**Kick-off: caged micro quadcopter with camera**

A large toy company wants an indoor quadcopter for beginners aged eight and up. It is fully caged and shows its live 720p picture on a phone. We would build 60,000 a year under their label. They reopen the price every year, so aim for 12 euros ex works, without controller and lead, and leave nothing in the design that only expensive tooling or labour can make.

What they ask for:

- The craft drops into their standard pack insert, 75 x 75 x 30 mm clear.
- Flying mass is at most 26 g.
- It hovers for about 5 minutes (0.08 h) on a charge, at 3.7 V nominal and about 7 W with video running.
- Full thrust is still 1.2 times the weight when the charge is half used.
- It recharges within 90 minutes from a 5 V port, through the customer's existing lead, which ends in a USB Micro-B plug.
- Control and picture hold over 10 m in one room. Their existing 2.4 GHz hand controller is used.
- A 12 mm rod, taken as a child's finger, must not reach a turning blade from any side, underside included.
- It still flies after twenty drops from 1 m on to a hard floor.
- A blocked rotor makes the craft shut down by itself.
- The pilot can tell front from back at 5 m.
- EN 71-1 and EN 62115 apply. The energy store must not be reachable without a tool, but the service desk must be able to change it, and a propeller, with common hand tools.

We have our own plastics shop, tool room and assembly lines. Around us are the usual suppliers: stampings, turned parts, castings, springs, wire goods, circuit boards, small motors, batteries, optics, foam and rubber, printing and packing.

Please bring a layout with a mass tally and a list of what has to be tested.

The designer's answer:

**What 26 g and 12 euros leave room for**

I set myself 20 g as an aim, with 26 g as the limit. At 24 g each rotor lifts 6 g in hover. The hard load case is the drop. From 1 m a 23 g craft brings 0.023 x 9.81 x 1 = 0.23 J. If it stops within the 1.75 mm that I later leave under the belly, the mean force is 0.23 / 0.00175, about 130 N. The peak will be higher than the mean, so I plan for the belly to touch the ground as well.

For the motors I compare brushless with brushed coreless ones. Brushless motors need a three-phase driver each. A brushed one needs a single transistor and a diode, and at this price that decides it. I take a bought 6 mm motor, 14 mm long, with a 0.8 mm shaft, 20,000 rpm per volt and 1.25 ohm.

It drives a 24 mm propeller directly. At full throttle it draws 0.9 A and turns at 20,000 x (3.7 - 0.9 x 1.25) = 51,500 rpm. Less 0.06 A idle current, that is 0.40 mN m. Hover needs about 38,000 rpm, so 0.40 x (38 / 51.5)² = 0.22 mN m. The motor's own two bronze bushes carry the shaft. The 75 mm insert would allow propellers of about 29 mm, but that fills the insert to its limit and, by area, adds about 2 g of cage.

**Keeping fingers out while air gets in**

Four separate guard rings would be lighter, but they leave the discs open from above and fail the rod test. I therefore draw one square cage. The rotors stand at ±17.6 mm, so the tips reach 29.6 mm from the centre. The ribs inside the wall begin at 31.3 mm, which leaves 1.7 mm. With a thin wall the outside comes to 65 mm.

The top is a diagonal lattice of 0.7 mm bars at 8.6 mm pitch, so its squares are 7.9 mm clear. The wall windows are 7.5 mm wide and 10.2 mm high. Below, four struts per motor and a few bars divide the openings. The widest gap, between pod and rim, is just under 10 mm.

Windows in a one-piece wall would need slides on all four sides of the mould. I split the cage at z = 18.5 mm, halfway up the windows. Each half then has open notches, and the mould opens straight. The same rule goes for every moulding here. The lens hole is the one opening that must be round and face forward, so it gets a small panel of its own, moulded along the lens axis and trapped between the halves.

ABS would be stiffer, but the two cage halves weigh about 6.6 g in polypropylene and would gain 1.1 g in ABS. Polypropylene also bends a long way before it breaks, which suits 0.7 mm bars. All mouldings are polypropylene. It glues badly, so I use screws.

**Where the cell goes**

Five minutes at 7 W is 0.58 Wh. A 180 mAh pouch holds 0.18 x 3.7 = 0.67 Wh. With its protection strip it measures 27 x 17 x 6 mm. Laid inside the body, its corners would come within 10 mm of the rotor axes, inside the 12 mm blade radius. Between the deck and the blades there is less than 5 mm of height. It has to hang below the deck.

The flight board is a strip, 51.4 x 11.2 mm, under the lengthwise arm, with the cell beneath it. Laid lengthwise, the cell's 29.6 mm box would cover the motor sockets at x = ±11.5 mm. Laid across, the box is 19.6 mm wide and leaves 16 mm of board free at each end for sockets, switch and lamp. The middle of the board's underside stays flat.

A foam pad on each face, 1.0 mm free and 0.7 mm fitted, holds the pouch and lets it swell. The belly tray closes round it with 0.75 mm walls. Its rim meets the deck, so a landing on the tray's floor goes up the walls and largely past the cell.

**Pods that are also feet**

Each motor is pressed into a tube that continues down to the ground, which saves separate legs. Four pointed ribs, 5.8 mm across, crush on the 6 mm can, so the bore needs no tight tolerance. A ledge at z = 2.2 mm sets the height. The motor's plug goes first, through a 4.4 mm hole in the ledge, and the leads turn out through a slot in the foot.

The heights then add up: 2.2 mm ledge, 14 mm motor, 5.3 mm to the top of the hub, 2.25 mm of air and 1.15 mm of rim, 24.9 mm in all.

The propellers have a blind bore, 3.1 mm deep, with three flats at 0.7 mm that grip the shaft. Diagonal rotors turn the same way, so I need two hands. Red ones in front and black ones behind show the pilot the nose. One mould per hand, run in both colours, gives all four pieces. Three pips under the clockwise hubs match a pip on the deck beside their pods.

**Current, leads and radio**

Full throttle takes 4 x 0.9 A for the motors and 0.25 A for video, about 3.9 A. The small slide switch carries only 0.3 A, so it works the gate of a power transistor. The controller reads the current of each motor pair and stops all four within 0.1 s of a jam.

Camera and video board are a bought unit. The video board plugs on to the flight board through a hole in the deck, and the upper cage presses it down through a foam pad. Its antenna, a quarter-wave wire of about 30 mm, runs back along the rear arm.

Eight motor leads of 0.5 mm enter the tray through four notches. Five cell leads of 0.7 mm pass round the pouch to one plug. Nothing is soldered by hand on the line. The USB socket stands upright and opens through the keel's floor, so its port also comes out of a straight-opening mould. The craft has to be lifted or turned over to plug in.

**Putting it together**

The motors go into the lower cage from above. The frame is turned over for the flight board, its two screws, the motor plugs, the padded cell and its plug, then the tray and two more screws. Back on its feet it takes the camera with its panel and video board, the propellers and the upper cage. Two side posts are 0.6 mm longer than the others and enter first. Eight screws from below close the cage. All twelve screws are 1.2 x 4 mm.

For service, two screws release the tray; the cell is then unplugged and peeled off the board with its pad. A propeller needs all eight cage screws.

**Check against the memo**

- Insert: met, 65 x 65 x 24.9 mm in 75 x 75 x 30 mm.
- Mass: motors 6.0, cell 4.5, cage halves 6.6, boards and camera 3.0, the rest 2.9, so about 23 g. Met on this tally, though over my own 20 g; to be weighed.
- Hover: 0.67 Wh / 7 W is 0.095 h to empty, and 0.08 h if 15 % stays in the cell. To be tested.
- Thrust: I estimate 1.35 times the weight at half charge. To be tested. The reserve is small, and the tray's corners reach about 3 mm under the rotor discs and block some air.
- Charging: 0.18 Ah at 0.18 A is an hour, plus the taper at the end. To be tested. The socket takes the Micro-B lead.
- 720p picture: met by the bought unit's rating. The link with their 2.4 GHz controller and the range of 10 m: to be tested.
- 12 mm rod: met on all sides by size, with under 10 mm at the widest gap. Whether the thin bars hold off a finger that pushes is to be tested. Thinner things do get in, a slim finger among them. That hazard stays open: what a turning blade does to such a finger must be tested, and if it injures, the openings must be made smaller.
- Drops: to be tested. The lattice is the doubtful place, since many flow fronts meet in it and each leaves a weld line. Where the gates put those lines has to be worked out before the mould is cut.
- Blocked rotor: missed. The stop relies on firmware, itself still to be tested; no separate safety circuit stops the motors. If the firmware hangs, a jammed motor goes on drawing 3.7 / 1.25, about 3 A or 11 W, enough to burn a child or start a fire. Before release the flight board must get a cut-off, and pass a test of it, that stops the motors without the controller when any one of them jams. Still to be worked out are how it senses each motor, since the board reads them only in pairs, and a current and delay that catch a jam at part throttle and yet let a motor start. The model's flight board doesn't have this cut-off yet.
- Front and back at 5 m: to be tested.
- Cell behind screws, and cell and propeller changed with hand tools: met. The rest of both standards: to be tested.
- Price: not costed. Parts, moulding and assembly still have to be priced at 60,000 a year against the 12 euros. Brushed motors, moulds without slides, shared propeller moulds, one screw size and plugged leads serve it.

One more thin margin is the cell plug. Its paired contacts carry 4 A against 3.9 A, so the firmware has to hold the total under 4 A. Even then each pair must share its current evenly, which is to be measured before release; if one contact goes over its 2 A, the plug needs more poles.

design.py (build123d, millimetres) builds the pieces and their assembly, and ends with product, the parts list, where each made piece names the folder of its shop programs. Its other words: bodies: what moves as one, the first standing still; joins: how the copies of a body hold; joints: a tree, each at 0 in the pose drawn; holds_by: the pair that keeps a setting, or hand, or load; stops: copies that meet at the end of a range; cables: drawn only; order: each copy with the way it comes from, and how far; show: about six seconds of the product at work; yearly: how many are made in a year; spec: the ratings, loads, sizes and flows of such a product; drives: what moves each axis; balances: it walks, flies, swims or balances. Part 1 of 2:

FILE: design.py
"""Caged camera quadcopter. The feet stand on z = 0 and the lens looks along -x."""
import math

from build123d import *


# Moulding
WALL = 0.7
LOW_WALL = 0.75  # lower cage and tray, which take the landings
RIB_ROOT = 0.85
DRAFT = 1.0
RIB_DRAFT = 0.75
BORE_DRAFT = 0.6
TOP_DRAFT = 2.0
LEAD_IN = 0.3

# Cage
SIDE = 65.0
CORNER_R = 7.0
BOTTOM_Z = 12.0
SEAM_Z = 18.5
TOP_Z = 24.9
BEAD_STEP, BEAD_Z, BEAD_R = 0.1, 24.1, 0.4
RIM_W = 1.5
LOW_RIM_W = 1.2
RIM_R = 0.5
WINDOW_W = 7.5
WINDOW_H = 10.2
WINDOW_R = 1.5
WINDOW_DRAFT = 1.5
WINDOWS_AT = (-23.8, -10.0, 10.0, 23.8)
WALL_RIB_AT = 16.9
WALL_RIB_W = 2.6
WALL_RIB_T = 0.3
LATTICE_PITCH = 8.6
LATTICE_BARS = 9
LATTICE_Z = 23.75
BAR_W = 0.7
BAR_H = 1.0
BAR_R = 0.3

# Cross-shaped body, whose walls follow the rotor discs
ROTOR_AT = 17.6
ARM_W = 5.6
PLATE_LIP = 0.15
PLATE_R = 0.3
VENT_W = 6.0
ARCH_AT, ARCH_W, ARCH_H, ARCH_R = 16.3, 3.2, 1.8, 1.2
DECK_Z = BOTTOM_Z + LOW_WALL
DECK_HOLE = 11.2  # the radio and the video socket stand in it
DECK_VENT_AT, DECK_VENT = 10.8, (4.4, 4.0)  # inside each arm: they let the board's heat out
WEB_ROOT = 26.8  # where the rear arm's walls branch off to the rear posts
POCKET_W = 9.9
POCKET_BACK = -26.4
POCKET_FRONT = -29.0

# Posts of the upper cage, bosses of the lower one, and their screws
CORNER_POST = 28.9
SIDE_POST = 30.3
REAR_POST_Y = 5.5
FRONT_POST = (-30.7, 6.0)
POST_D = 2.4
BOSS_D = 3.8
DOWEL_D = 1.7
DOWEL_BOSS_D = 2.3
NECK_W = 1.6
DOWEL_PIN_D = 1.0
SPIGOT, GUIDE_SPIGOT = 1.0, 1.6  # the two side posts enter first, as pilot and dowel
FIT = 0.2
CRUSH = 0.1  # how far a pointed rib stands into what it grips
SCREW_D, HEAD_D, HEAD_H = 1.2, 2.3, 1.0  # pan head, thread-forming
SCREW_L = 4.0
PILOT_D, CLEAR_D, COUNTERBORE_D = 0.9, 1.4, 2.5
HEAD_SEAT_Z = SEAM_Z - GUIDE_SPIGOT - 0.8
GUIDE_POSTS = [(0, -SIDE_POST), (0, SIDE_POST)]
PLAIN_POSTS = [*[(i * CORNER_POST, j * CORNER_POST) for i in (-1, 1) for j in (-1, 1)], (SIDE_POST, -REAR_POST_Y), (SIDE_POST, REAR_POST_Y)]
SCREW_POSTS = GUIDE_POSTS + PLAIN_POSTS
DOWEL_POSTS = [(FRONT_POST[0], j * FRONT_POST[1]) for j in (-1, 1)]

# Motor pods and the struts that carry them
POD_D = 8.1
POD_TOP = 11.4
POD_BORE = 6.1  # at the ledge
POD_LEAD_IN = 0.35
LEDGE_Z = 2.2  # the leads turn under the motor, clear of the ground
LEDGE_HOLE, LEDGE_FLARE = 4.4, 8.0  # the motor's plug drops through
FOOT_R = 1.1
SLOT_W = 1.6
SLOT_TOP = 4.3
STRUT_W = 1.1
STRUT_TOP = (12.4, 13.6)  # at the pod, at the far end
STRUT_FOOT = 9.0
STRUT_RUNS = (13.0, 15.5, 9.7)  # from the pod's axis to where the underside meets the floor: to a corner, a wall, the deck
EJECTOR_D = 1.3
EJECTOR_AT = (12.7, 30.9)
EJECTOR_TOP = 13.5
POD_PIN_AT = 4.8
POD_PIN_TOP = 14.8

# Coreless motor 0614, front face at its own z = 0
MOTOR_D, MOTOR_L, CAN_T = 6.0, 14.0, 0.3
CAP_D, CAP_L = 5.8, 0.7
SHAFT_D, SHAFT_OUT = 0.8, 4.0
TUBE_D, BUSH_D, BUSH_L, NOSE_L = 2.0, 1.4, 1.2, 0.6
MAGNET_D, MAGNET_TOP, MAGNET_END = 4.2, -0.9, -9.6
WINDING_D, WINDING_T, WINDING_END = 5.1, 0.3, -11.0
COMMUTATOR_D, COMMUTATOR_END = 1.4, -12.6
MOTOR_Z = LEDGE_Z + MOTOR_L

# Propeller, top of the hub at its own z = 0
PROP_D = 24.0
PROP_Z = 21.5
BLADES = 3
HUB_R, HUB_CORNER_R, HUB_H, HUB_TURN = 3.6, 1.4, 2.9, 28
STEM_D, STEM_END = 2.3, -4.4
PROP_BORE, PROP_FLATS, BORE_LEAD_IN = 0.9, 0.7, 0.3  # 0.1 tight, on a core pin that holds 0.02
BORE_END = MOTOR_Z + SHAFT_OUT - PROP_Z
DIMPLE_D, DIMPLE_H = 0.8, 0.4
PIP_D, PIP_H, HUB_PIP_AT, DECK_PIP = 1.0, 0.4, 1.3, (8.3, 13.3)  # pips mark the clockwise propellers and their places
BLADE_T, BLADE_EDGE, CAMBER = 0.8, 0.45, 0.04  # thick enough to fill in PP
# radius, leading edge across and down, trailing edge across and down
BLADE_ROWS = [(0.8, 1.0, 0.45, -0.9, 1.8), (2.7, 1.6, 0.4, -2.0, 2.5), (4.6, 2.1, 0.4, -3.6, 3.5), (6.5, 2.3, 0.45, -4.2, 3.8),
              (8.4, 2.3, 0.65, -3.7, 3.5), (10.2, 2.1, 0.9, -2.8, 3.0), (11.3, 1.8, 1.1, -2.1, 2.7), (PROP_D / 2 - 0.1, 1.2, 1.35, -1.4, 2.4)]
# name: signs of x and y, hand (1 is anticlockwise from above), angle of the first blade
ROTORS = {"front left": (-1, -1, -1, 67), "front right": (-1, 1, 1, -29), "rear right": (1, 1, -1, 26), "rear left": (1, -1, 1, 22)}

# Lens panel, its face at its own z = 0, and the camera behind it
PANEL_W, PANEL_X = 7.7, -32.4
PANEL_T, PANEL_GAP = 0.85, 0.2
FLANGE_W, FLANGE_T = 9.2, 0.8
HOLDER_W, HOLDER_R = 7.75, 0.8  # the camera holder's round corners lead it into its pocket
BEZEL_D, BEZEL_GROOVE, BEZEL_HOLE, BEZEL_DISH = 7.3, 0.2, 5.2, 0.5
CAMERA_W, CAMERA_L, CAMERA_SEAT = 6.0, 3.3, 2.9
BARREL_D, BARREL_L, LENS_D = 4.2, 0.8, 1.6
CAMERA_X = PANEL_X + PANEL_T + FLANGE_T
RIBBON_W, RIBBON_T, RIBBON_Z = 3.0, 0.15, 16.0

# Video board: it plugs on to the flight board, and a foam pad under the cross plate holds it on its seats
VIDEO_W, VIDEO_T, VIDEO_Z = 14.0, 0.8, 14.4
SHIELD_W, SHIELD_H = 13.0, 3.0
PLUG_L, PLUG_W, PLUG_H = 2.2, 4.4, 1.2
SEAT_AT, SEAT_L, GUIDE_D, GUIDE_H = 3.1, 1.2, 1.1, 2.2
PAD_T, PAD_FITTED, PAD_R = 1.5, 1.0, 1.0  # soft foam, squeezed by a third but drawn at its free thickness
VIDEO_PAD_W = 8.0
PRESSER_D = 4.5
VIDEO_TOP = VIDEO_Z + VIDEO_T + SHIELD_H
VIDEO_ANTENNA = [(VIDEO_W / 2, 0, 14.8), (8.3, 0, 14.8), (10.8, 0, 17.0), (30.0, 0, 17.0), (30.0, 0, 23.0)]  # a quarter wave, along the rear arm

# Flight board: a strip under the lengthwise arm. Its underside is flat over the cell, and carries the sockets at both ends
BOARD_L, BOARD_W, BOARD_T, BOARD_R = 51.4, 11.2, 0.8, 0.5
TONGUE_L, TONGUE_W = 0.8, 9.0  # it brings the switch out to the tray's rear face
BOARD_TOP = BOTTOM_Z - 1.3
BOARD_Z = BOARD_TOP - BOARD_T
BOARD_SCREWS = [(-15.4, 0), (15.4, 0)]
BOARD_PINS = [(x, j * BOARD_W / 2) for x in (-7.2, 6.2) for j in (-1, 1)]  # uneven, so that the board fits one way only
BOARD_PROPS = [(-20.5, -0.4), (22.4, -0.4)]  # behind the cell's socket and the charging socket
BOARD_BOSS_D, BOARD_POST_D, BOARD_PIN_D, BOARD_NOTCH_D = 2.6, 2.0, 1.3, 1.5
ARM_BOSS_D, BOARD_BOSS_TOP = 4.2, BOARD_Z + SCREW_L + FIT
SWITCH_L, SWITCH_W, SWITCH_H, SWITCH_X = 2.6, 6.7, 1.4, 24.65  # slide switch PCM12
KNOB_L, KNOB_W, KNOB_H, KNOB_TRAVEL = 1.5, 1.3, 0.8, 1.5
USB_W, USB_T, USB_H, USB_X = 7.5, 2.45, 5.0, 19.4  # upright USB Micro-B socket
USB_LIP, USB_LIP_H, USB_PLAY = (8.0, 3.0), 0.4, 0.3  # the shell's flared mouth, and its room a side in the tray
USB_MOUTH, USB_TONGUE, USB_DEPTH, USB_KEY = (6.9, 1.85), (5.0, 0.6), 3.6, 0.75
LAMP_AT = (24.3, 4.9)

# Connectors. Motors and cell: Molex Pico-EZmate, pressed in from the open side; the leads leave along the board
POLE_PITCH, SOCKET_ENDS, SOCKET_H, SOCKET_WALL = 1.2, 1.8, 1.55, 0.5
SOCKET_FRONT, SOCKET_BACK, SOCKET_FLOOR, WIRE_H = 2.5, 2.0, 0.3, 1.1
PLUG_GRIP = 0.04  # a plug is so much wider than its socket
MOTOR_SOCKET, MOTOR_POLES = (11.5, 2.95), 2
CELL_SOCKET_X, CELL_POLES = -20.0, 5  # two plus, thermistor, two minus
STACK_AT, STACK_PITCH, STACK_W, STACK_H = (-2.7, 3.4), 1.27, 3.0, 2.2  # video unit: 2 x 2 pins from board to board
STACK_PIN, STACK_PIN_L = 0.4, 1.7
LEAD_D, CELL_LEAD_D = 0.5, 0.7

# Cell 601725, across the craft between two foam pads: its protection strip lies on the pouch's sealed end and adds 2 mm
POUCH_L, CELL_W, CELL_T, CELL_R = 25.0, 17.0, 6.0, 1.8
CELL_L = POUCH_L + 2.0
SEAL_L, SEAL_T, STRIP_T = 2.5, 0.3, 3.6
CELL_PAD = (POUCH_L - SEAL_L, CELL_W - 2 * CELL_R)
CELL_PAD_T, CELL_PAD_FITTED = 1.0, 0.7  # drawn at its free thickness
CELL_PAD_Y = (CELL_PAD[0] - CELL_L) / 2
CELL_TOP = BOARD_Z - CELL_PAD_FITTED
CELL_Z = CELL_TOP - CELL_T
RAILS_Y, RAIL_L = (-11.5, 7.9), 11.0  # beside the board and level with it, they bear the cell's ends

# Belly tray: a closed box for the cell, and a keel for the board. Its walls take a hard landing up to the deck
TRAY_L, TRAY_W, TRAY_R = 29.6, 19.6, 1.75
TRAY_Z = CELL_Z - CELL_PAD_FITTED - LOW_WALL
KEEL_L, KEEL_W, KEEL_R, KEEL_FLARE = BOARD_L + 2.0, BOARD_W + 2.0, BOARD_R + 1.0, 14.4
KEEL_Z = BOARD_Z - USB_H
KEEL_RAMPS = [(-8.0, 8.5), (22.0, -28.0)]  # where the keel's floor begins to rise toward nose and tail, and at what angle
EAR_D, EAR_T = ARM_W, 1.2
EAR_BOSS_TOP = BOTTOM_Z - EAR_T + SCREW_L + FIT
EARS = [(0, j * ROTOR_AT) for j in (-1, 1)]
TRAY_PEGS = [(i * (TRAY_W / 2 - TRAY_R), j * (TRAY_L / 2 - TRAY_R)) for i in (-1, 1) for j in (-1, 1)]
LEAD_NOTCH_W, NOTCH_Z, LAMP_HOLE = 3.6, 8.2, 1.4

ON_FLOOR = (Align.CENTER, Align.CENTER, Align.MIN)
HANGING = (Align.CENTER, Align.CENTER, Align.MAX)


def level(z):
    return Plane.XY.offset(z)


def lean(height, angle=DRAFT):
    """How far a drafted face moves over that height."""
    return abs(height) * math.tan(math.radians(angle))


def drafted(plan, root_z, tip_z, angle=DRAFT):
    """The plan raised or hung from root_z, narrowing toward tip_z."""
    with BuildPart() as part:
        with BuildSketch(level(root_z)):
            add(plan)
        extrude(amount=abs(tip_z - root_z), taper=angle)
        if tip_z < root_z:
            mirror(about=level(root_z), mode=Mode.REPLACE)
    return part.part


def pegs(places, d, root_z, tip_z, angle=DRAFT, lead_in=0.0):
    """Drafted round pegs, d across at the tip."""
    ends = (d / 2 + lean(tip_z - root_z, angle), d / 2)
    with BuildPart() as part:
        with Locations(*[(x, y, min(root_z, tip_z)) for x, y in places]):
            Cone(*(ends if tip_z > root_z else ends[::-1]), abs(tip_z - root_z), align=ON_FLOOR)
        if lead_in:
            chamfer(part.edges().group_by(Axis.Z)[-1 if tip_z > root_z else 0], lead_in)
    return part.part


def crush_ribs(width, start_angle=0):
    """Four pointed ribs round a part of that width."""
    with BuildSketch() as ribs:
        with PolarLocations(width / 2 - CRUSH, 4, start_angle):
            Polygon((0, 0), (WALL / 2, -lean(WALL / 2, 30)), (WALL / 2, lean(WALL / 2, 30)), align=None)
    return ribs.sketch


def cage_outline(inset=0.0):
    with BuildSketch() as plan:
        RectangleRounded(SIDE - 2 * inset, SIDE - 2 * inset, CORNER_R - inset)
    return plan.sketch


def cross_outline(inset=0.0, reach=SIDE / 2 - WALL + 0.2, pocket=True):
    """Plan of the body: four arcs about the rotors, round tips across, straight arms lengthwise."""
    with BuildSketch() as plan:
        Rectangle(2 * ROTOR_AT, 2 * ROTOR_AT)
        with GridLocations(2 * ROTOR_AT, 2 * ROTOR_AT, 2, 2):
            Circle(ROTOR_AT - ARM_W / 2 + inset, mode=Mode.SUBTRACT)
        with Locations((0, ROTOR_AT), (0, -ROTOR_AT)):
            Circle(ARM_W / 2 - inset)
        with Locations((ROTOR_AT, 0)):
            Rectangle(reach - ROTOR_AT, ARM_W - 2 * inset, align=(Align.MIN, Align.CENTER))
        with Locations((-ROTOR_AT, 0)):
            Rectangle(reach - ROTOR_AT, ARM_W - 2 * inset, align=(Align.MAX, Align.CENTER))
        if pocket:
            with Locations((-reach, 0)):
                Rectangle(reach + POCKET_BACK - inset + PLATE_LIP, POCKET_W + 2 * (PLATE_LIP - inset), align=(Align.MIN, Align.CENTER))
    return plan.sketch


def body_wall():
    """The two walls of the body, from the camera pocket to the rear of the cage."""
    with BuildSketch() as plan:
        add(cross_outline(PLATE_LIP))
        add(cross_outline(PLATE_LIP + RIB_ROOT, SIDE), mode=Mode.SUBTRACT)
        with Locations((POCKET_FRONT, 0)):
            Rectangle(SIDE, SIDE, align=(Align.MAX, Align.CENTER), mode=Mode.SUBTRACT)
        fillet(plan.vertices().filter_by_position(Axis.X, POCKET_BACK - RIB_ROOT - FIT, POCKET_BACK + FIT), PLATE_R)
    return plan.sketch


def notch(width, height, radius):
    """An opening that starts at the seam: drafted sides and two round corners."""
    half = width / 2 - lean(height, WINDOW_DRAFT)
    with BuildSketch() as plan:
        Polygon((-width / 2, 0), (width / 2, 0), (half, height), (-half, height), align=None)
        fillet(plan.vertices().group_by(Axis.Y)[-1], radius)
    return plan.sketch


def rear_webs():
    """Two short walls from the rear arm to the rear posts."""
    with BuildSketch() as plan:
        for j in (-1, 1):
            root, post = Vector(WEB_ROOT, j * (ARM_W / 2 - PLATE_LIP - RIB_ROOT / 2)), Vector(SIDE_POST, j * REAR_POST_Y)
            with Locations(Location(root, math.degrees(math.atan2(post.Y - root.Y, post.X - root.X)))):
                Rectangle((post - root).length, RIB_ROOT, align=(Align.MIN, Align.CENTER))
    return plan.sketch


def upper_shell():
    """The outside of the upper wall, widest at the seam. A fine step sets off the bead along its top."""
    with BuildPart() as shell:
        add(drafted(cage_outline(), SEAM_Z, BEAD_Z, TOP_DRAFT))
        add(drafted(cage_outline(lean(BEAD_Z - SEAM_Z, TOP_DRAFT) + BEAD_STEP), BEAD_Z, TOP_Z, TOP_DRAFT))
        fillet(shell.faces().sort_by(Axis.Z)[-1].edges(), BEAD_R)
    return shell.part


def lower_shell():
    """The outside of the lower wall, widest at the seam."""
    with BuildPart() as shell:
        add(drafted(cage_outline(), SEAM_Z, BOTTOM_Z))
        fillet(shell.faces().sort_by(Axis.Z)[0].edges(), RIM_R)
    return shell.part


def cage_ring(shell, wall, end_z, rim_z, rim_w, draft):
    """Wall and rim of one cage half, with the window notches and the ribs between them."""
    upper = end_z > SEAM_Z
    with BuildSketch() as ribs:
        with PolarLocations(SIDE / 2 - wall - lean(rim_z - SEAM_Z, draft), 4):
            with Locations((0, WALL_RIB_AT), (0, -WALL_RIB_AT)):
                Rectangle(2 * WALL_RIB_T, WALL_RIB_W)
    with BuildPart() as ring:
        add(shell)
        add(drafted(cage_outline(wall), SEAM_Z, rim_z, draft), mode=Mode.SUBTRACT)
        with BuildSketch(level(rim_z)):
            add(cage_outline(rim_w))
        extrude(amount=end_z - rim_z, mode=Mode.SUBTRACT)
        with BuildSketch(*[Plane(Rot(0, 0, turn) * Plane.XZ.offset(SIDE / 2).location) for turn in (0, 90, 180, 270)]):
            with Locations(*[(at, SEAM_Z) for at in WINDOWS_AT]):
                add(notch(WINDOW_W, WINDOW_H / 2, WINDOW_R), rotation=0 if upper else 180)
        extrude(amount=-RIM_W, mode=Mode.SUBTRACT)
        add(drafted(ribs.sketch, rim_z, SEAM_Z))
    return ring.part


def panel_gap(end_z):
    """The room for the lens panel in the front wall of one cage half."""
    with BuildSketch() as gap:
        with Locations((PANEL_X + PANEL_T + FIT / 2, 0)):
            Rectangle(2 * RIM_W, PANEL_W + 2 * (PANEL_GAP + lean(end_z - SEAM_Z) / 2), align=(Align.MAX, Align.CENTER))
    return drafted(gap.sketch, SEAM_Z, end_z)


def bar_grid(offsets, z):
    """Round-topped bars along both diagonals, at those distances from the centre."""
    with BuildPart() as grid:
        for turn in (45, -45):
            with BuildSketch(Plane(Rot(0, 0, turn) * Plane.XZ.location)) as section:
                with Locations(*[(offset, z) for offset in offsets]):
                    Rectangle(BAR_W, BAR_H, align=(Align.CENTER, Align.MIN))
                fillet(section.vertices().group_by(Axis.Y)[-1], BAR_R)
            extrude(amount=SIDE, both=True)
        with BuildSketch(level(z)):
            add(cage_outline(WALL + 0.3))
            add(cross_outline(PLATE_LIP + RIB_ROOT / 2, SIDE), mode=Mode.SUBTRACT)
        extrude(amount=2 * BAR_H, both=True, mode=Mode.INTERSECT)
    return grid.part


def toward_wall(x, y):
    """The direction, in degrees, from a post to the wall that it is tied to."""
    return math.degrees(math.atan2(y * (abs(y) > ROTOR_AT), x * (abs(x) > ROTOR_AT)))


def make_upper_cage():
    with BuildPart() as cage:
        add(cage_ring(upper_shell(), WALL, TOP_Z, LATTICE_Z, RIM_W, TOP_DRAFT))
        add(bar_grid([(k - LATTICE_BARS // 2) * LATTICE_PITCH for k in range(LATTICE_BARS)], LATTICE_Z))
        # Cross plate, with the lower roof of the camera pocket at its front end
        with BuildPart() as plate:
            with BuildSketch(level(LATTICE_Z)):
                add(cross_outline(0, SIDE / 2 - RIM_W + PLATE_R, pocket=False))
            extrude(amount=TOP_Z - LATTICE_Z)
            fillet(plate.faces().sort_by(Axis.Z)[-1].edges().filter_by(Axis.Y, reverse=True), PLATE_R)
        with BuildSketch(level(LATTICE_Z)):
            with Locations((POCKET_BACK + PLATE_LIP, 0)):
                Rectangle(SIDE / 2 - RIM_W + PLATE_R + POCKET_BACK, POCKET_W + 2 * PLATE_LIP, align=(Align.MAX, Align.CENTER))
        extrude(amount=BAR_H)
        add(drafted(cross_outline(PLATE_LIP + RIB_ROOT, SIDE / 2 - RIM_W - PLATE_R, pocket=False), LATTICE_Z, TOP_Z - WALL, TOP_DRAFT), mode=Mode.SUBTRACT)
        add([drafted(plan, LATTICE_Z, SEAM_Z, RIB_DRAFT) for plan in (body_wall(), rear_webs())])
        # An arch across each arm of the body
        with BuildSketch(Plane.XZ, Plane.YZ):
            with Locations((-ARCH_AT, SEAM_Z), (ARCH_AT, SEAM_Z)):
                add(notch(ARCH_W, ARCH_H, ARCH_R))
        extrude(amount=ARM_W, both=True, mode=Mode.SUBTRACT)
        # Ring that presses the video board's pad
        add(pegs([(0, 0)], PRESSER_D, TOP_Z - WALL, VIDEO_TOP + PAD_FITTED))
        add(pegs([(0, 0)], PRESSER_D - 2 * RIB_ROOT, VIDEO_TOP + PAD_FITTED, TOP_Z - WALL), mode=Mode.SUBTRACT)
        # Posts, tied to the wall by necks: eight take screws, the two beside the lens end in dowel pins
        for places, d, tip_z, lead_in in ((PLAIN_POSTS, POST_D, SEAM_Z - SPIGOT, LEAD_IN), (GUIDE_POSTS, POST_D, SEAM_Z - GUIDE_SPIGOT, LEAD_IN), (DOWEL_POSTS, DOWEL_D, SEAM_Z, 0)):
            add(pegs(places, d, LATTICE_Z, tip_z, lead_in=lead_in))
            with BuildSketch(level(LATTICE_Z)):
                with Locations(*places):
                    Circle(d / 2 + lean(LATTICE_Z - tip_z))
            extrude(amount=BAR_H + 0.05)
        add(pegs(DOWEL_POSTS, DOWEL_PIN_D, SEAM_Z, SEAM_Z - SPIGOT, lead_in=LEAD_IN))
        with BuildSketch() as necks:
            for places, length, width in ((SCREW_POSTS, BOSS_D / 2, NECK_W), (DOWEL_POSTS, DOWEL_D - LEAD_IN, RIB_ROOT)):
                with Locations(*[Location((x, y), toward_wall(x, y)) for x, y in places]):
                    Rectangle(length, width, align=(Align.MIN, Align.CENTER))
        add(drafted(necks.sketch, LATTICE_Z, SEAM_Z, BORE_DRAFT))
        add(pegs(SCREW_POSTS, PILOT_D, SEAM_Z - GUIDE_SPIGOT, LATTICE_Z - 1, BORE_DRAFT), mode=Mode.SUBTRACT)
        add(panel_gap(BEAD_Z), mode=Mode.SUBTRACT)
    return cage.part


def strut(length, run, top):
    """A strut from a pod's axis along +x: deep at the pod, it rises to the floor of the cage and to top."""
    root = POD_D / 2 - 0.3
    with BuildPart() as part:
        with BuildSketch(Plane.XZ):
            Polygon((root, STRUT_FOOT), (0.6 * run, STRUT_FOOT + 0.4), (run, BOTTOM_Z), (length, BOTTOM_Z), (length, top), (root, STRUT_TOP[0]), align=None)
        extrude(amount=STRUT_W, both=True)
        with BuildSketch(Plane.YZ):
            side = [(STRUT_W / 2 - lean(z - BOTTOM_Z), z) for z in (STRUT_FOOT, BOTTOM_Z, STRUT_TOP[1])]
            Polygon(*side, *[(-y, z) for y, z in side[::-1]], align=None)
        extrude(amount=length, mode=Mode.INTERSECT)
    return part.part


def pod_bore():
    """The room for a motor: a drafted bore with crush ribs on the diagonals and a lead-in."""
    with BuildPart() as bore:
        add(pegs([(0, 0)], POD_BORE, POD_TOP, LEDGE_Z, BORE_DRAFT))
        with BuildSketch(level(LEDGE_Z)):
            add(crush_ribs(MOTOR_D, 45))
        extrude(amount=POD_TOP, mode=Mode.SUBTRACT)
        with Locations((0, 0, POD_TOP)):
            Cone(MOTOR_D / 2 - 2 * CRUSH, MOTOR_D / 2 + POD_LEAD_IN, 2 * POD_LEAD_IN, align=HANGING)
    return bore.part


def pod():
    """A motor pod: a tube that grips the can and ends in four feet, whose ledges carry the motor."""
    with BuildSketch() as slot:
        Rectangle(2 * POD_D, SLOT_W)
    with BuildPart() as part:
        add(pegs([(0, 0)], POD_D - 2 * lean(POD_TOP), POD_TOP, 0))
        fillet(part.edges().sort_by(Axis.Z)[0], FOOT_R)
        add(pod_bore(), mode=Mode.SUBTRACT)
        add(pegs([(0, 0)], LEDGE_HOLE, 0, LEDGE_Z, LEDGE_FLARE), mode=Mode.SUBTRACT)
        with PolarLocations(0, 2, angular_range=180):
            add(drafted(slot.sketch, 0, SLOT_TOP), mode=Mode.SUBTRACT)
    return part.part


def make_lower_cage():
    diagonal = ROTOR_AT * math.sqrt(2)
    with BuildPart() as cage:
        add(cage_ring(lower_shell(), LOW_WALL, BOTTOM_Z, BOTTOM_Z + BAR_H, LOW_RIM_W, DRAFT))
        add(bar_grid([-2 * LATTICE_PITCH, 2 * LATTICE_PITCH], BOTTOM_Z))
        # Body walls, with a vent on each diagonal
        with BuildPart():
            add(drafted(body_wall(), DECK_Z, SEAM_Z, RIB_DRAFT))
            with BuildSketch() as vents:
                with PolarLocations(diagonal / 2, 4, 45):
                    Rectangle(diagonal / 2, VENT_W)
            add(drafted(vents.sketch, SEAM_Z, DECK_Z), mode=Mode.SUBTRACT)
        add(drafted(rear_webs(), BOTTOM_Z, SEAM_Z, RIB_DRAFT))
        # Deck: the floor of the body and the roof of the tray
        with BuildSketch(level(BOTTOM_Z)):
            add(cross_outline(0))
            add([tray_outline(), keel_outline()])
            RectangleRounded(DECK_HOLE, DECK_HOLE, 1, mode=Mode.SUBTRACT)
            with PolarLocations(DECK_VENT_AT, 4):
                RectangleRounded(*DECK_VENT, 1, mode=Mode.SUBTRACT)
        extrude(amount=LOW_WALL)
        add(pegs([(sx * DECK_PIP[0], sy * DECK_PIP[1]) for sx, sy, hand, _ in ROTORS.values() if hand < 0], PIP_D, DECK_Z, DECK_Z + PIP_H))
        # Pods, each on four struts: to the corner, to the two nearest walls and to the deck
        to_corner = (CORNER_POST - ROTOR_AT) * math.sqrt(2) - COUNTERBORE_D / 2
        to_wall = (SIDE / 2 - WALL - ROTOR_AT) * math.sqrt(2) - STRUT_W / 4
        to_deck = diagonal - TRAY_W / 2 * math.sqrt(2) + STRUT_W
        with BuildPart(mode=Mode.PRIVATE) as spider:
            add(strut(to_corner, STRUT_RUNS[0], STRUT_TOP[1]))
            with PolarLocations(0, 2, 90):
                add(strut(to_wall, STRUT_RUNS[1], STRUT_TOP[1]))
            add(strut(to_deck, STRUT_RUNS[2], DECK_Z), rotation=(0, 0, 180))
            add(pegs([(0, POD_PIN_AT), (0, -POD_PIN_AT)], EJECTOR_D, BOTTOM_Z, POD_PIN_TOP))
        with PolarLocations(diagonal, 4, 45):
            add(spider.part)
        with GridLocations(2 * ROTOR_AT, 2 * ROTOR_AT, 2, 2):
            add(pod())
        # Ejector pads on the rim
        with BuildSketch(level(BOTTOM_Z)):
            with PolarLocations(EJECTOR_AT[1], 4):
                with Locations((0, EJECTOR_AT[0]), (0, -EJECTOR_AT[0])):
                    Circle(EJECTOR_D / 2)
        extrude(amount=EJECTOR_TOP - BOTTOM_Z)
        # Bosses: a socket for the post above, the screw's head sunk from below
        add(pegs(SCREW_POSTS, BOSS_D, BOTTOM_Z, SEAM_Z))
        add(pegs(DOWEL_POSTS, DOWEL_BOSS_D, BOTTOM_Z, SEAM_Z))
        for places, d, depth in ((PLAIN_POSTS, POST_D + FIT, SPIGOT), (GUIDE_POSTS, POST_D + FIT, GUIDE_SPIGOT), (DOWEL_POSTS, DOWEL_PIN_D + FIT, SPIGOT + LEAD_IN)):
            add(pegs(places, d, SEAM_Z, SEAM_Z - depth), mode=Mode.SUBTRACT)
            add(pegs(places, d, SEAM_Z, SEAM_Z - LEAD_IN, 30), mode=Mode.SUBTRACT)
        add(pegs(SCREW_POSTS, COUNTERBORE_D, BOTTOM_Z, HEAD_SEAT_Z, BORE_DRAFT), mode=Mode.SUBTRACT)
        add(pegs(SCREW_POSTS, CLEAR_D, SEAM_Z, HEAD_SEAT_Z), mode=Mode.SUBTRACT)
        # Bosses for the tray's screws, and four pegs that lead its corners
        add(pegs(EARS, ARM_BOSS_D, DECK_Z, EAR_BOSS_TOP))
        add(pegs(EARS, PILOT_D, BOTTOM_Z, EAR_BOSS_TOP, BORE_DRAFT), mode=Mode.SUBTRACT)
        add(pegs(TRAY_PEGS, 2 * (TRAY_R - LOW_WALL) - 1.5 * FIT, BOTTOM_Z, BOARD_Z, lead_in=LEAD_IN))
        # Seats for the video board, and guides that centre it before its pins meet the socket
        with BuildSketch(level(DECK_Z)):
            with PolarLocations(VIDEO_W / 2 - SEAT_L, 4):
                with Locations((0, SEAT_AT), (0, -SEAT_AT)):
                    Rectangle(SEAT_L + FIT + RIB_ROOT / 2, WALL, align=(Align.MIN, Align.CENTER))
        extrude(amount=VIDEO_Z - DECK_Z)
        guides = pegs([(0, SEAT_AT), (0, -SEAT_AT)], GUIDE_D, DECK_Z, VIDEO_Z + GUIDE_H, lead_in=LEAD_IN)
        with PolarLocations(VIDEO_W / 2 + FIT + GUIDE_D / 2, 4):
            add(guides)
        # The flight board is located by four pins and screwed against their posts
        add(pegs(BOARD_PINS + BOARD_PROPS, BOARD_POST_D, BOTTOM_Z, BOARD_TOP))
        add(pegs(BOARD_PINS, BOARD_PIN_D, BOARD_TOP, BOARD_Z, lead_in=LEAD_IN))
        add(pegs(BOARD_SCREWS, BOARD_BOSS_D, BOTTOM_Z, BOARD_TOP))
        add(pegs(BOARD_SCREWS, ARM_BOSS_D, DECK_Z, BOARD_BOSS_TOP))
        add(pegs(BOARD_SCREWS, PILOT_D, BOARD_TOP, BOARD_BOSS_TOP, BORE_DRAFT), mode=Mode.SUBTRACT)
        # Rails over the cell's ends
        with BuildSketch() as rails:
            with Locations(*[(0, y) for y in RAILS_Y]):
                SlotOverall(RAIL_L, RIB_ROOT)
        add(drafted(rails.sketch, BOTTOM_Z, BOARD_Z))
        add(panel_gap(BOTTOM_Z), mode=Mode.SUBTRACT)
        with Locations((PANEL_X + PANEL_T, 0, BOTTOM_Z + BAR_H)):
            Box(FLANGE_T + FIT, FLANGE_W + 2 * FIT, STRUT_TOP[1] - BOTTOM_Z, align=(Align.MIN, Align.CENTER, Align.MIN), mode=Mode.SUBTRACT)
    return cage.part


def tray_outline(inset=0.0):
    with BuildSketch() as plan:
        RectangleRounded(TRAY_W - 2 * inset, TRAY_L - 2 * inset, TRAY_R - inset)
    return plan.sketch


def keel_outline(inset=0.0):
    """It flares at 45 degrees into the cell's box, which gives the cell's leads their way round the pouch."""
    side, knee, root = KEEL_W / 2 - inset, KEEL_FLARE - lean(inset, 22.5), TRAY_W / 2 - 2 * WALL
    quarter = [(KEEL_L / 2 - inset, side), (knee, side), (root, side + knee - root)]
    half = quarter + [(-x, y) for x, y in quarter[::-1]]
    with BuildSketch() as plan:
        Polygon(*half, *[(x, -y) for x, y in half[::-1]], align=None)
        fillet([corner for corner in plan.vertices() if abs(corner.X) > knee + 1], KEEL_R - inset)
    return plan.sketch


def tray_body(inset=0.0):
    """Box and keel, drafted and with rounded bottom edges: their outside, or the room in them."""
    radius = 1.5 * LOW_WALL - inset
    with BuildPart() as keel:
        add(drafted(keel_outline(inset), BOTTOM_Z, KEEL_Z + inset))
        for x, angle in KEEL_RAMPS:
            split(bisect_by=Plane((x, 0, KEEL_Z)).rotated((0, angle, 0)).offset(inset))
        flat, nose, tail = (set(floor.edges()) for floor in keel.faces().sort_by(Axis.Z)[:3])
        fillet(flat ^ nose ^ tail, radius)
    with BuildPart() as body:
        add(drafted(tray_outline(inset), BOTTOM_Z, TRAY_Z + inset))
        fillet(body.faces().sort_by(Axis.Z)[0].edges(), radius)
        add(keel.part)
    return body.part


def make_belly_tray():
    with BuildPart() as tray:
        add(tray_body())
        # Ears for the two screws
        with BuildSketch(level(BOTTOM_Z)):
            SlotCenterToCenter(EARS[1][1] - EARS[0][1], EAR_D, rotation=90)
            with Locations(*EARS):
                Circle(CLEAR_D / 2, mode=Mode.SUBTRACT)
        extrude(amount=-EAR_T)
        # The room, with a lead-in for the cell and the pegs
        add(tray_body(LOW_WALL), mode=Mode.SUBTRACT)
        add(drafted(tray_outline(LOW_WALL - FIT), BOTTOM_Z, BOTTOM_Z - 2 * LEAD_IN, 30), mode=Mode.SUBTRACT)
        # Notches for the motor leads and the switch
        with BuildSketch() as notches:
            across_flare = KEEL_W / 2 + KEEL_FLARE - MOTOR_SOCKET[0] - LOW_WALL / math.sqrt(2)
            with Locations(*[Location((i * MOTOR_SOCKET[0], j * across_flare), -45 * i * j) for i in (-1, 1) for j in (-1, 1)]):
                Rectangle(LEAD_NOTCH_W, 2 * WALL)
            with Locations((KEEL_L / 2, 0)):
                Rectangle(4 * WALL, TONGUE_W + 2 * BOARD_R)
        add(drafted(notches.sketch, BOTTOM_Z, NOTCH_Z), mode=Mode.SUBTRACT)
        # The keel's floor holds the mouth of the charging socket, and has a window under the lamp
        with BuildSketch() as port:
            with Locations((USB_X, 0)):
                RectangleRounded(*[size + 2 * (USB_PLAY + lean(LOW_WALL, 20)) for size in USB_LIP[::-1]], WALL)
        add(drafted(port.sketch, KEEL_Z + LOW_WALL, KEEL_Z, 20), mode=Mode.SUBTRACT)
        add(pegs([LAMP_AT], LAMP_HOLE, NOTCH_Z, KEEL_Z), mode=Mode.SUBTRACT)
    return tray.part


def make_lens_panel():
    """Its own x is the cage's -y, its own y is up, and its origin lies on the lens axis."""
    back = PANEL_T + FLANGE_T
    with BuildSketch() as socket_outside:
        RectangleRounded(HOLDER_W, HOLDER_W, HOLDER_R)
    with BuildSketch() as socket_mouth:
        Rectangle(*[CAMERA_W + FIT + 2 * lean(CAMERA_SEAT, BORE_DRAFT)] * 2)
    with BuildPart() as panel:
        with BuildSketch():
            with Locations((0, BOTTOM_Z - SEAM_Z)):
                Rectangle(PANEL_W, BEAD_Z - PANEL_GAP - BOTTOM_Z, align=(Align.CENTER, Align.MIN))
        extrude(amount=-PANEL_T)
        # Flange behind the wall, shut in between the two rims
        with BuildSketch(level(-PANEL_T)) as flange:
            with Locations((0, BOTTOM_Z + BAR_H - SEAM_Z)):
                Rectangle(FLANGE_W, LATTICE_Z - BOTTOM_Z - BAR_H - FIT, align=(Align.CENTER, Align.MIN))
            chamfer(flange.vertices(), 2 * LEAD_IN)
        extrude(amount=-FLANGE_T)
        # Socket for the camera, with crush ribs and their lead-in
        add(drafted(socket_outside.sketch, -back, -back - CAMERA_SEAT, BORE_DRAFT))
        add(drafted(socket_mouth.sketch, -back - CAMERA_SEAT, -back, BORE_DRAFT), mode=Mode.SUBTRACT)
        with BuildSketch(level(-back)):
            add(crush_ribs(CAMERA_W))
        extrude(amount=-CAMERA_SEAT)
        with Locations((0, 0, -back - CAMERA_SEAT)):
            Cone(CAMERA_W / 2 + 3 * CRUSH, CAMERA_W / 2 - 2 * CRUSH, 2 * POD_LEAD_IN, align=ON_FLOOR, mode=Mode.SUBTRACT)
        # Dished bezel inside a fine groove
        r, hole = BEZEL_D / 2, BEZEL_HOLE / 2
        with BuildSketch(Plane.XZ):
            with BuildLine():
                Polyline((hole, -BEZEL_DISH), (hole, -back), (0, -back), (0, 0), (r - 2 * BEZEL_GROOVE, 0))
                ThreePointArc((r - 2 * BEZEL_GROOVE, 0), ((r + hole) / 2 - BEZEL_GROOVE, -0.3 * BEZEL_DISH), (hole, -BEZEL_DISH))
            make_face()
            Polygon((r - BEZEL_GROOVE, 0), (r - BEZEL_GROOVE / 2, -BEZEL_GROOVE / 2), (r, 0), align=None)
        revolve(axis=Axis.Z, mode=Mode.SUBTRACT)
    return panel.part


def blade_line(row, along, lift=0.0):
    """A point of a blade section: along runs from 0 at the leading edge to 1 at the trailing edge."""
    _, lead, lead_drop, trail, trail_drop = row
    camber = 4 * along * (1 - along) * CAMBER * (lead - trail)
    return lead + (trail - lead) * along, -lead_drop + (lead_drop - trail_drop) * along + camber + lift


def hub_outline():
    with BuildSketch() as hub:
        RegularPolygon(HUB_R, BLADES, rotation=HUB_TURN)
        fillet(hub.vertices(), HUB_CORNER_R)
    return hub.sketch


def make_propeller_ccw():
    with BuildPart() as blade:
        for row in BLADE_ROWS:
            thick = BLADE_T / 2 * math.hypot(1, (row[4] - row[2]) / (row[1] - row[3]))
            with BuildSketch(Plane.YZ.offset(row[0])):
                with BuildLine():
                    for way in (1, -1):
                        ThreePointArc(blade_line(row, 0, way * BLADE_EDGE / 2), blade_line(row, 0.5, way * thick), blade_line(row, 1, way * BLADE_EDGE / 2))
                    for end in (0, 1):
                        Line(blade_line(row, end, BLADE_EDGE / 2), blade_line(row, end, -BLADE_EDGE / 2))
                make_face()
        loft()
    with BuildPart() as propeller:
        with BuildSketch():
            add(hub_outline())
        extrude(amount=-HUB_H)
        add(pegs([(0, 0)], STEM_D, -HUB_H, STEM_END))
        with PolarLocations(0, BLADES):
            add(blade.part)
        Cylinder(DIMPLE_D / 2, DIMPLE_H, align=HANGING, mode=Mode.SUBTRACT)
        # Blind bore for the motor's 0.8 mm shaft: three flats crush on it, and its end sets the height
        with BuildSketch(level(STEM_END)):
            Circle(PROP_BORE / 2)
            RegularPolygon(PROP_FLATS / 2, BLADES, major_radius=False, mode=Mode.INTERSECT)
        extrude(amount=BORE_END - STEM_END, mode=Mode.SUBTRACT)
        with Locations((0, 0, STEM_END)):
            Cone((SHAFT_D + BORE_LEAD_IN) / 2, (SHAFT_D - BORE_LEAD_IN) / 2, 2 * BORE_LEAD_IN, align=ON_FLOOR, mode=Mode.SUBTRACT)
    return propeller.part


def make_propeller_cw():
    with BuildPart() as propeller:
        add(mirror(make_propeller_ccw(), Plane.XZ, mode=Mode.PRIVATE))
        # Three pips under the hub tell this hand from the other
        with BuildSketch(level(-HUB_H)):
            with PolarLocations(HUB_PIP_AT, BLADES, -HUB_TURN):
                Circle(PIP_D / 2)
        extrude(amount=-PIP_H)
    return propeller.part


def board_outline():
    with BuildSketch() as plan:
        RectangleRounded(BOARD_L, BOARD_W, BOARD_R)
        Rectangle(BOARD_L / 2 + TONGUE_L, TONGUE_W, align=(Align.MIN, Align.CENTER))
        fillet([corner for corner in plan.vertices() if abs(corner.Y) < TONGUE_W / 2 + FIT and BOARD_L / 2 - FIT < corner.X < BOARD_L / 2 + FIT], BOARD_R)
        with Locations(*BOARD_PINS):
            Circle(BOARD_NOTCH_D / 2, mode=Mode.SUBTRACT)
        with Locations(*BOARD_SCREWS):
            Circle(CLEAR_D / 2, mode=Mode.SUBTRACT)
    return plan.sketch


def make_flight_board():
    with BuildPart() as board:
        with BuildSketch():
            add(board_outline())
        extrude(amount=BOARD_T)
    return board.part


def make_cell_pad():
    with BuildPart() as pad:
        with BuildSketch():
            RectangleRounded(*CELL_PAD, PAD_R)
        extrude(amount=CELL_PAD_T)
    return pad.part


def make_video_pad():
    with BuildPart() as pad:
        with BuildSketch():
            RectangleRounded(VIDEO_PAD_W, VIDEO_PAD_W, PAD_R)
        extrude(amount=PAD_T)
    return pad.part


# Bought parts

def make_motor_can():
    """Drawn steel shell with the central tube that carries magnet and bushes."""
    with BuildPart() as can:
        Cylinder(MOTOR_D / 2, MOTOR_L - CAP_L, align=HANGING)
        fillet(can.edges().sort_by(Axis.Z)[-1], 0.5)
        with Locations((0, 0, -CAN_T)):
            Cylinder(MOTOR_D / 2 - CAN_T, MOTOR_L, align=HANGING, mode=Mode.SUBTRACT)
        with Locations((0, 0, NOSE_L)):
            Cylinder(TUBE_D / 2, NOSE_L - MAGNET_END, align=HANGING)
            Cylinder(BUSH_D / 2, NOSE_L - MAGNET_END, align=HANGING, mode=Mode.SUBTRACT)
    return can.part


def make_motor_magnet():
    with BuildPart() as magnet:
        with BuildSketch(level(MAGNET_END)):
            Circle(MAGNET_D / 2)
            Circle(TUBE_D / 2, mode=Mode.SUBTRACT)
        extrude(amount=MAGNET_TOP - MAGNET_END)
    return magnet.part


def make_motor_bush():
    with BuildPart() as bush:
        with BuildSketch():
            Circle(BUSH_D / 2)
            Circle(SHAFT_D / 2 + 0.015, mode=Mode.SUBTRACT)
        extrude(amount=BUSH_L)
    return bush.part


def make_motor_cap():
    """End bracket: it holds the brushes and takes the shaft's end."""
    with BuildPart() as cap:
        with Locations((0, 0, -MOTOR_L)):
            Cylinder(CAP_D / 2, CAP_L, align=ON_FLOOR)
            Cylinder(MOTOR_D / 2 - CAN_T, MOTOR_L + WINDING_END - 0.5, align=ON_FLOOR)
        with Locations((0, 0, COMMUTATOR_END - 0.2)):
            Cylinder(MAGNET_D / 2, MOTOR_L, align=ON_FLOOR, mode=Mode.SUBTRACT)
        with Locations((0, 0, CAP_L - MOTOR_L)):
            Cylinder(SHAFT_D / 2 + 0.05, MOTOR_L, align=ON_FLOOR, mode=Mode.SUBTRACT)
    return cap.part


def make_motor_shaft():
    with BuildPart() as shaft:
        with Locations((0, 0, SHAFT_OUT)):
            Cylinder(SHAFT_D / 2, SHAFT_OUT + MOTOR_L - CAP_L, align=HANGING)
        chamfer(shaft.edges().filter_by(GeomType.CIRCLE), 0.1)
    return shaft.part


def make_motor_winding():
    """Self-supporting cup winding on its carrier and commutator."""
    with BuildPart() as winding:
        with Locations((0, 0, MAGNET_TOP)):
            Cylinder(WINDING_D / 2, MAGNET_TOP - WINDING_END, align=HANGING)
            Cylinder(WINDING_D / 2 - WINDING_T, MAGNET_TOP - MAGNET_END + 0.3, align=HANGING, mode=Mode.SUBTRACT)
        with Locations((0, 0, WINDING_END)):
            Cylinder(COMMUTATOR_D / 2, WINDING_END - COMMUTATOR_END, align=HANGING)
        Cylinder(SHAFT_D / 2, MOTOR_L, align=HANGING, mode=Mode.SUBTRACT)
    return winding.part


def make_camera():
    """Sensor housing with its lens barrel, looking along its own +z."""
    with BuildPart() as camera:
        Box(CAMERA_W, CAMERA_W, CAMERA_L, align=HANGING)
        Cylinder(BARREL_D / 2, BARREL_L, align=ON_FLOOR)
        chamfer(camera.edges().sort_by(Axis.Z)[-1], 0.15)
        Cylinder(LENS_D / 2, BARREL_L, align=ON_FLOOR, mode=Mode.SUBTRACT)
    return camera.part


def make_lens():
    with BuildPart() as lens:
        with BuildSketch(Plane.XZ):
            with BuildLine():
                Polyline((0, BARREL_L - 0.05), (0, 0), (LENS_D / 2, 0), (LENS_D / 2, BARREL_L - 0.3))
                RadiusArc((LENS_D / 2, BARREL_L - 0.3), (0, BARREL_L - 0.05), -1.4)
            make_face()
        revolve(axis=Axis.Z)
    return lens.part


def make_camera_ribbon():
    start, end = CAMERA_X + CAMERA_L, -VIDEO_W / 2
    with BuildPart() as ribbon:
        with BuildSketch(Plane.XZ):
            with BuildLine():
                FilletPolyline((start, SEAM_Z + 2), (start + 3, SEAM_Z + 2), (start + 10, RIBBON_Z), (end, RIBBON_Z), radius=3)
            trace(line_width=RIBBON_T)
        extrude(amount=RIBBON_W / 2, both=True)
    return ribbon.part


def make_video_board():
    with BuildPart() as board:
        with BuildSketch():
            RectangleRounded(VIDEO_W, VIDEO_W, 0.5)
        extrude(amount=VIDEO_T)
        with Locations((-VIDEO_W / 2, 0, VIDEO_T)):
            Box(PLUG_L, PLUG_W, PLUG_H, align=(Align.MIN, Align.CENTER, Align.MIN))
        with Locations((1, -2, VIDEO_T)):
            Box(6, 6, 0.9, align=ON_FLOOR)
        with Locations((1, 3.8, VIDEO_T)):
            Box(4, 3, 0.8, align=ON_FLOOR)
    return board.part


def make_video_antenna():
    with BuildPart() as antenna:
        with BuildLine() as path:
            FilletPolyline(*VIDEO_ANTENNA, radius=3 * LEAD_D)
        with BuildSketch(Plane(path.line @ 0, z_dir=path.line % 0)):
            Circle(LEAD_D / 2)
        sweep()
    return antenna.part

def make_video_shield():
    with BuildPart() as shield:
        with BuildSketch():
            RectangleRounded(SHIELD_W, SHIELD_W, 0.8)
        extrude(amount=SHIELD_H)
        offset(amount=-0.15, openings=shield.faces().sort_by(Axis.Z)[0])
        with Locations((-SHIELD_W / 2, 0, 0)):
            Box(1, PLUG_W + 0.4, PLUG_H + 0.2, align=ON_FLOOR, mode=Mode.SUBTRACT)
    return shield.part


def make_cell():
    """Pouch with its flat sealed end, under which the taped protection strip lies."""
    with BuildPart() as cell:
        with Locations((-CELL_L / 2, 0, 0)):
            Box(POUCH_L - SEAL_L, CELL_W, CELL_T, align=(Align.MIN, Align.CENTER, Align.MIN))
        fillet(cell.edges().filter_by(Axis.X), CELL_R)
        with Locations((POUCH_L - SEAL_L - CELL_L / 2, 0, CELL_T)):
            Box(SEAL_L, CELL_W - 2 * CELL_R, SEAL_T, align=(Align.MIN, Align.CENTER, Align.MAX))
        with Locations((CELL_L / 2, 0, CELL_T - SEAL_T)):
            Box(CELL_L - POUCH_L + SEAL_L, CELL_W - 2 * CELL_R, STRIP_T, align=(Align.MAX, Align.CENTER, Align.MAX))
    return cell.part


def make_power_switch():
    with BuildPart() as switch:
        Box(SWITCH_L, SWITCH_W, SWITCH_H, align=ON_FLOOR)
        with Locations((-SWITCH_L / 2, 0, SWITCH_H / 2)):
            Box(SWITCH_L, KNOB_W + KNOB_TRAVEL, KNOB_H + 0.06, mode=Mode.SUBTRACT)
    return switch.part


def make_switch_knob():
    with BuildPart() as knob:
        with Locations((0, 0, SWITCH_H / 2)):
            Box(SWITCH_L / 2 + KNOB_L, KNOB_W, KNOB_H, align=(Align.MAX, Align.CENTER, Align.CENTER))
    return knob.part


def usb_outline(width, thick):
    with BuildSketch() as plan:
        Rectangle(width, thick)
        chamfer(plan.vertices().group_by(Axis.Y)[0], USB_KEY)
    return plan.sketch


def make_charge_socket():
    """Mouth and tongue have the sizes of USB Micro-B; three legs of the shell are soldered through the board."""
    with BuildPart() as socket:
        with BuildSketch():
            add(usb_outline(USB_W, USB_T))
        extrude(amount=USB_H)
        for z, size in ((USB_H - USB_LIP_H, (USB_W, USB_T)), (USB_H, USB_LIP)):
            with BuildSketch(level(z)):
                add(usb_outline(*size))
        loft()
        with BuildSketch(level(USB_H)):
            add(usb_outline(*USB_MOUTH))
            with Locations((0, USB_TONGUE[1] / 2)):
                Rectangle(*USB_TONGUE, mode=Mode.SUBTRACT)
        extrude(amount=-USB_DEPTH, mode=Mode.SUBTRACT)
    return socket.part


def poles_at(poles):
    return [(k - (poles - 1) / 2) * POLE_PITCH for k in range(poles)]


def plug_outline(poles, grip=0.0):
    """Its two bevelled corners key it."""
    with BuildSketch() as plan:
        with Locations((0, SOCKET_BACK - SOCKET_WALL)):
            Rectangle(poles * POLE_PITCH + SOCKET_ENDS - 2 * SOCKET_WALL + grip, SOCKET_FRONT + SOCKET_BACK - 2 * SOCKET_WALL, align=(Align.CENTER, Align.MAX))
        chamfer(plan.vertices().group_by(Axis.Y)[-1], SOCKET_WALL)
    return plan.sketch


def make_socket(poles):
    """The leads leave toward its own -y."""
    with BuildPart() as socket:
        with Locations((0, SOCKET_BACK, 0)):
            Box(poles * POLE_PITCH + SOCKET_ENDS, SOCKET_FRONT + SOCKET_BACK, SOCKET_H, align=(Align.CENTER, Align.MAX, Align.MIN))
        with BuildSketch(level(SOCKET_FLOOR)):
            add(plug_outline(poles))
        extrude(amount=SOCKET_H, mode=Mode.SUBTRACT)
        with Locations(*[(x, -SOCKET_FRONT, WIRE_H - CELL_LEAD_D / 2) for x in poles_at(poles)]):
            Box(CELL_LEAD_D + FIT / 2, 4 * SOCKET_WALL, SOCKET_H, align=ON_FLOOR, mode=Mode.SUBTRACT)
    return socket.part


def make_plug(poles):
    with BuildPart() as plug:
        with BuildSketch(level(SOCKET_FLOOR)):
            add(plug_outline(poles, PLUG_GRIP))
        extrude(amount=SOCKET_H - SOCKET_FLOOR)
        chamfer(plug.faces().sort_by(Axis.Z)[0].edges(), LEAD_IN)
    return plug.part


def make_video_socket():
    with BuildPart() as socket:
        Box(STACK_W, STACK_W, STACK_H, align=ON_FLOOR)
        with BuildSketch(level(STACK_H)):
            with GridLocations(STACK_PITCH, STACK_PITCH, 2, 2):
                Rectangle(STACK_PIN, STACK_PIN)
        extrude(amount=-STACK_PIN_L - FIT, mode=Mode.SUBTRACT)
        chamfer([edge for mouth in socket.faces().sort_by(Axis.Z)[-1].inner_wires() for edge in mouth.edges()], LEAD_IN)
    return socket.part


def make_video_header():
    """Its own z = 0 is the face that meets the socket."""
    with BuildPart() as header:
        Box(STACK_W, STACK_W, VIDEO_Z - BOARD_TOP - STACK_H, align=ON_FLOOR)
        with GridLocations(STACK_PITCH, STACK_PITCH, 2, 2):
            Box(STACK_PIN, STACK_PIN, STACK_PIN_L, align=HANGING)
    return header.part


def make_screw():
    with BuildPart() as screw:
        with BuildSketch(Plane.XZ):
            Polygon((0, -SCREW_L), (0.1, -SCREW_L), (SCREW_D / 2, 0.8 * SCREW_D - SCREW_L), (SCREW_D / 2, 0), (HEAD_D / 2, 0), (HEAD_D / 2, 0.58), (0.75, HEAD_H), (0, HEAD_H), align=None)
        revolve(axis=Axis.Z)
        with BuildSketch(level(HEAD_H)):
            Rectangle(1.2, 0.3)
            Rectangle(0.3, 1.2)
        extrude(amount=-0.6, mode=Mode.SUBTRACT)
    return screw.part


def rotor_place(name, z):
    sx, sy, _, angle = ROTORS[name]
    return Location((sx * ROTOR_AT, sy * ROTOR_AT, z), (0, 0, angle))


def across(y, z):
    return Location((0, y, z), (0, 0, 90))


def under_board(x, y, turn=0):
    return Location((x, y, BOARD_Z), (0, 0, turn)) * Location((0, 0, 0), (180, 0, 0))


def motor_socket_place(name):
    sx, sy, _, _ = ROTORS[name]
    return under_board(sx * MOTOR_SOCKET[0], sy * MOTOR_SOCKET[1], 90 - 90 * sy)


def facing_front(x):
    return Location(Plane((x, 0, SEAM_Z), x_dir=(0, -1, 0), z_dir=(-1, 0, 0)))


if __name__ == "__main__":
    clockwise, anticlockwise = make_propeller_cw(), make_propeller_ccw()
    screw, cell_pad, motor_socket, motor_plug = make_screw(), make_cell_pad(), make_socket(MOTOR_POLES), make_plug(MOTOR_POLES)
    can, magnet, bush, cap, shaft, winding = make_motor_can(), make_motor_magnet(), make_motor_bush(), make_motor_cap(), make_motor_shaft(), make_motor_winding()
    assembly = Compound(children=[
        Location((0, 0, 0)) * make_lower_cage(),  # Lower cage-1
        Location((0, 0, 0)) * make_upper_cage(),  # Upper cage-1
        Location((0, 0, 0)) * make_belly_tray(),  # Belly tray-1
        facing_front(PANEL_X) * make_lens_panel(),  # Lens panel-1
        rotor_place("front left", PROP_Z) * clockwise,  # Red propeller CW-1
        rotor_place("front right", PROP_Z) * anticlockwise,  # Red propeller CCW-1
        rotor_place("rear right", PROP_Z) * clockwise,  # Black propeller CW-1
        rotor_place("rear left", PROP_Z) * anticlockwise,  # Black propeller CCW-1
        *[rotor_place(name, MOTOR_Z) * can for name in ROTORS],  # Motor can
        *[rotor_place(name, MOTOR_Z) * magnet for name in ROTORS],  # Motor magnet
        *[rotor_place(name, MOTOR_Z + z) * bush for name in ROTORS for z in (MAGNET_END, NOSE_L - BUSH_L)],  # Motor bush
        *[rotor_place(name, MOTOR_Z) * cap for name in ROTORS],  # Motor cap
        *[rotor_place(name, MOTOR_Z) * shaft for name in ROTORS],  # Motor shaft
        *[rotor_place(name, MOTOR_Z) * winding for name in ROTORS],  # Motor winding
        facing_front(CAMERA_X) * make_camera(),  # Camera-1
        facing_front(CAMERA_X) * make_lens(),  # Lens-1
        Location((0, 0, 0)) * make_camera_ribbon(),  # Camera ribbon-1
        Location((0, 0, VIDEO_Z)) * make_video_board(),  # Video board-1
        Location((0, 0, VIDEO_Z + VIDEO_T)) * make_video_shield(),  # Video shield-1
        Location((0, 0, 0)) * make_video_antenna(),  # Video antenna-1
        Location((*STACK_AT, BOARD_TOP + STACK_H)) * make_video_header(),  # Video header-1
        Location((0, 0, VIDEO_TOP)) * make_video_pad(),  # Video pad-1
        Location((0, 0, BOARD_Z)) * make_flight_board(),  # Flight board-1
        under_board(SWITCH_X, 0, 180) * make_power_switch(),  # Power switch-1
        under_board(SWITCH_X, -KNOB_TRAVEL / 2, 180) * make_switch_knob(),  # Switch knob-1
        under_board(USB_X, 0, 90) * make_charge_socket(),  # Charge socket-1
        Location((*STACK_AT, BOARD_TOP)) * make_video_socket(),  # Video socket-1
        *[motor_socket_place(name) * motor_socket for name in ROTORS],  # Motor socket
        *[motor_socket_place(name) * motor_plug for name in ROTORS],  # Motor plug
        under_board(CELL_SOCKET_X, 0, -90) * make_socket(CELL_POLES),  # Cell socket-1
        under_board(CELL_SOCKET_X, 0, -90) * make_plug(CELL_POLES),  # Cell plug-1
        across(0, CELL_Z) * make_cell(),  # Cell-1
        *[across(CELL_PAD_Y, z) * cell_pad for z in (CELL_TOP, CELL_Z - CELL_PAD_T)],  # Cell pad
        *[Location((x, y, HEAD_SEAT_Z), (180, 0, 0)) * screw for x, y in SCREW_POSTS],  # Cage screw
        *[Location((x, y, BOTTOM_Z - EAR_T), (180, 0, 0)) * screw for x, y in EARS],  # Tray screw
        *[under_board(x, y) * screw for x, y in BOARD_SCREWS],  # Board screw
    ])

# Two motors of each direction, which differ only in brushes and lead colours, go by one name
MOTOR = "coreless motor 0614, 3.7 V 3.3 W, 20000 rpm per volt, 1.25 ohm"
VIDEO = "Wi-Fi camera unit 720p, 3.7 V 0.9 W"
SWITCH = "slide switch PCM12, 6 V 0.3 A"
SCREW = f"TAPPING {SCREW_D:g}x{SCREW_L:g}"
PROPELLERS = ["Red propeller CW-1", "Red propeller CCW-1", "Black propeller CW-1", "Black propeller CCW-1"]
BLACK, RED = "#2e2f31 plastic", "#c8221c plastic"
VOLTS, KV, OHMS = 3.7, 20000, 1.25  # KV: rpm per volt
TORQUE_PER_AMP = 60 / (2 * math.pi * KV)  # N m
FULL_AMPS, IDLE_AMPS, STALL_AMPS = 0.9, 0.06, VOLTS / OHMS  # the first with the propeller on, at full throttle
FULL_RPM = round(KV * (VOLTS - FULL_AMPS * OHMS))
CAMERA_UNIT = ["Camera-1", "Lens-1", "Camera ribbon-1", "Video board-1", "Video shield-1", "Video antenna-1", "Video header-1"]
MOTOR_PLUGS, MOTOR_SOCKETS = ([f"Motor {part}-{n}" for n in (1, 2, 3, 4)] for part in ("plug", "socket"))


def motor_parts(n):
    return [f"Motor {part}-{n}" for part in ("can", "magnet", "cap", "shaft", "winding")] + [f"Motor bush-{2 * n - 1}", f"Motor bush-{2 * n}"]


def lead(d, colour, *points):
    return {"d": d, "finish": colour + " plastic", "through": [["frame", list(at), list(way)] for at, way in points]}


def motor_lead(name, k):
    """Out of the cap's end face, through the foot's inner slot, up beside the pod, and under the strut through the tray's notch to its plug."""
    sx, sy, hand, _ = ROTORS[name]
    bend, side, pole = 3.2 * LEAD_D, (2 * k - 1) * 0.3, MOTOR_SOCKET[0] + poles_at(MOTOR_POLES)[k]
    y, low, high = ROTOR_AT + side, LEDGE_Z - bend, BOARD_Z - WIRE_H
    way = [((ROTOR_AT, y, LEDGE_Z), (0, 0, -1)), ((ROTOR_AT - bend, y, low), (-1, 0, 0)), ((pole + bend, y, low), (-1, 0, 0)), ((pole, y, low + bend), (0, 0, 1)),
           ((pole, KEEL_FLARE, high - 2.0), (0, -1, 1)), ((pole, TRAY_W / 2 + 0.5, high), (0, -1, 0)), ((pole, MOTOR_SOCKET[1] + SOCKET_FRONT - SOCKET_WALL, high), (0, -1, 0))]
    colour = (("red", "blue") if hand < 0 else ("black", "white"))[k]
    return lead(LEAD_D, colour, *[((sx * x, sy * y, z), (sx * u, sy * v, w)) for (x, y, z), (u, v, w) in way])
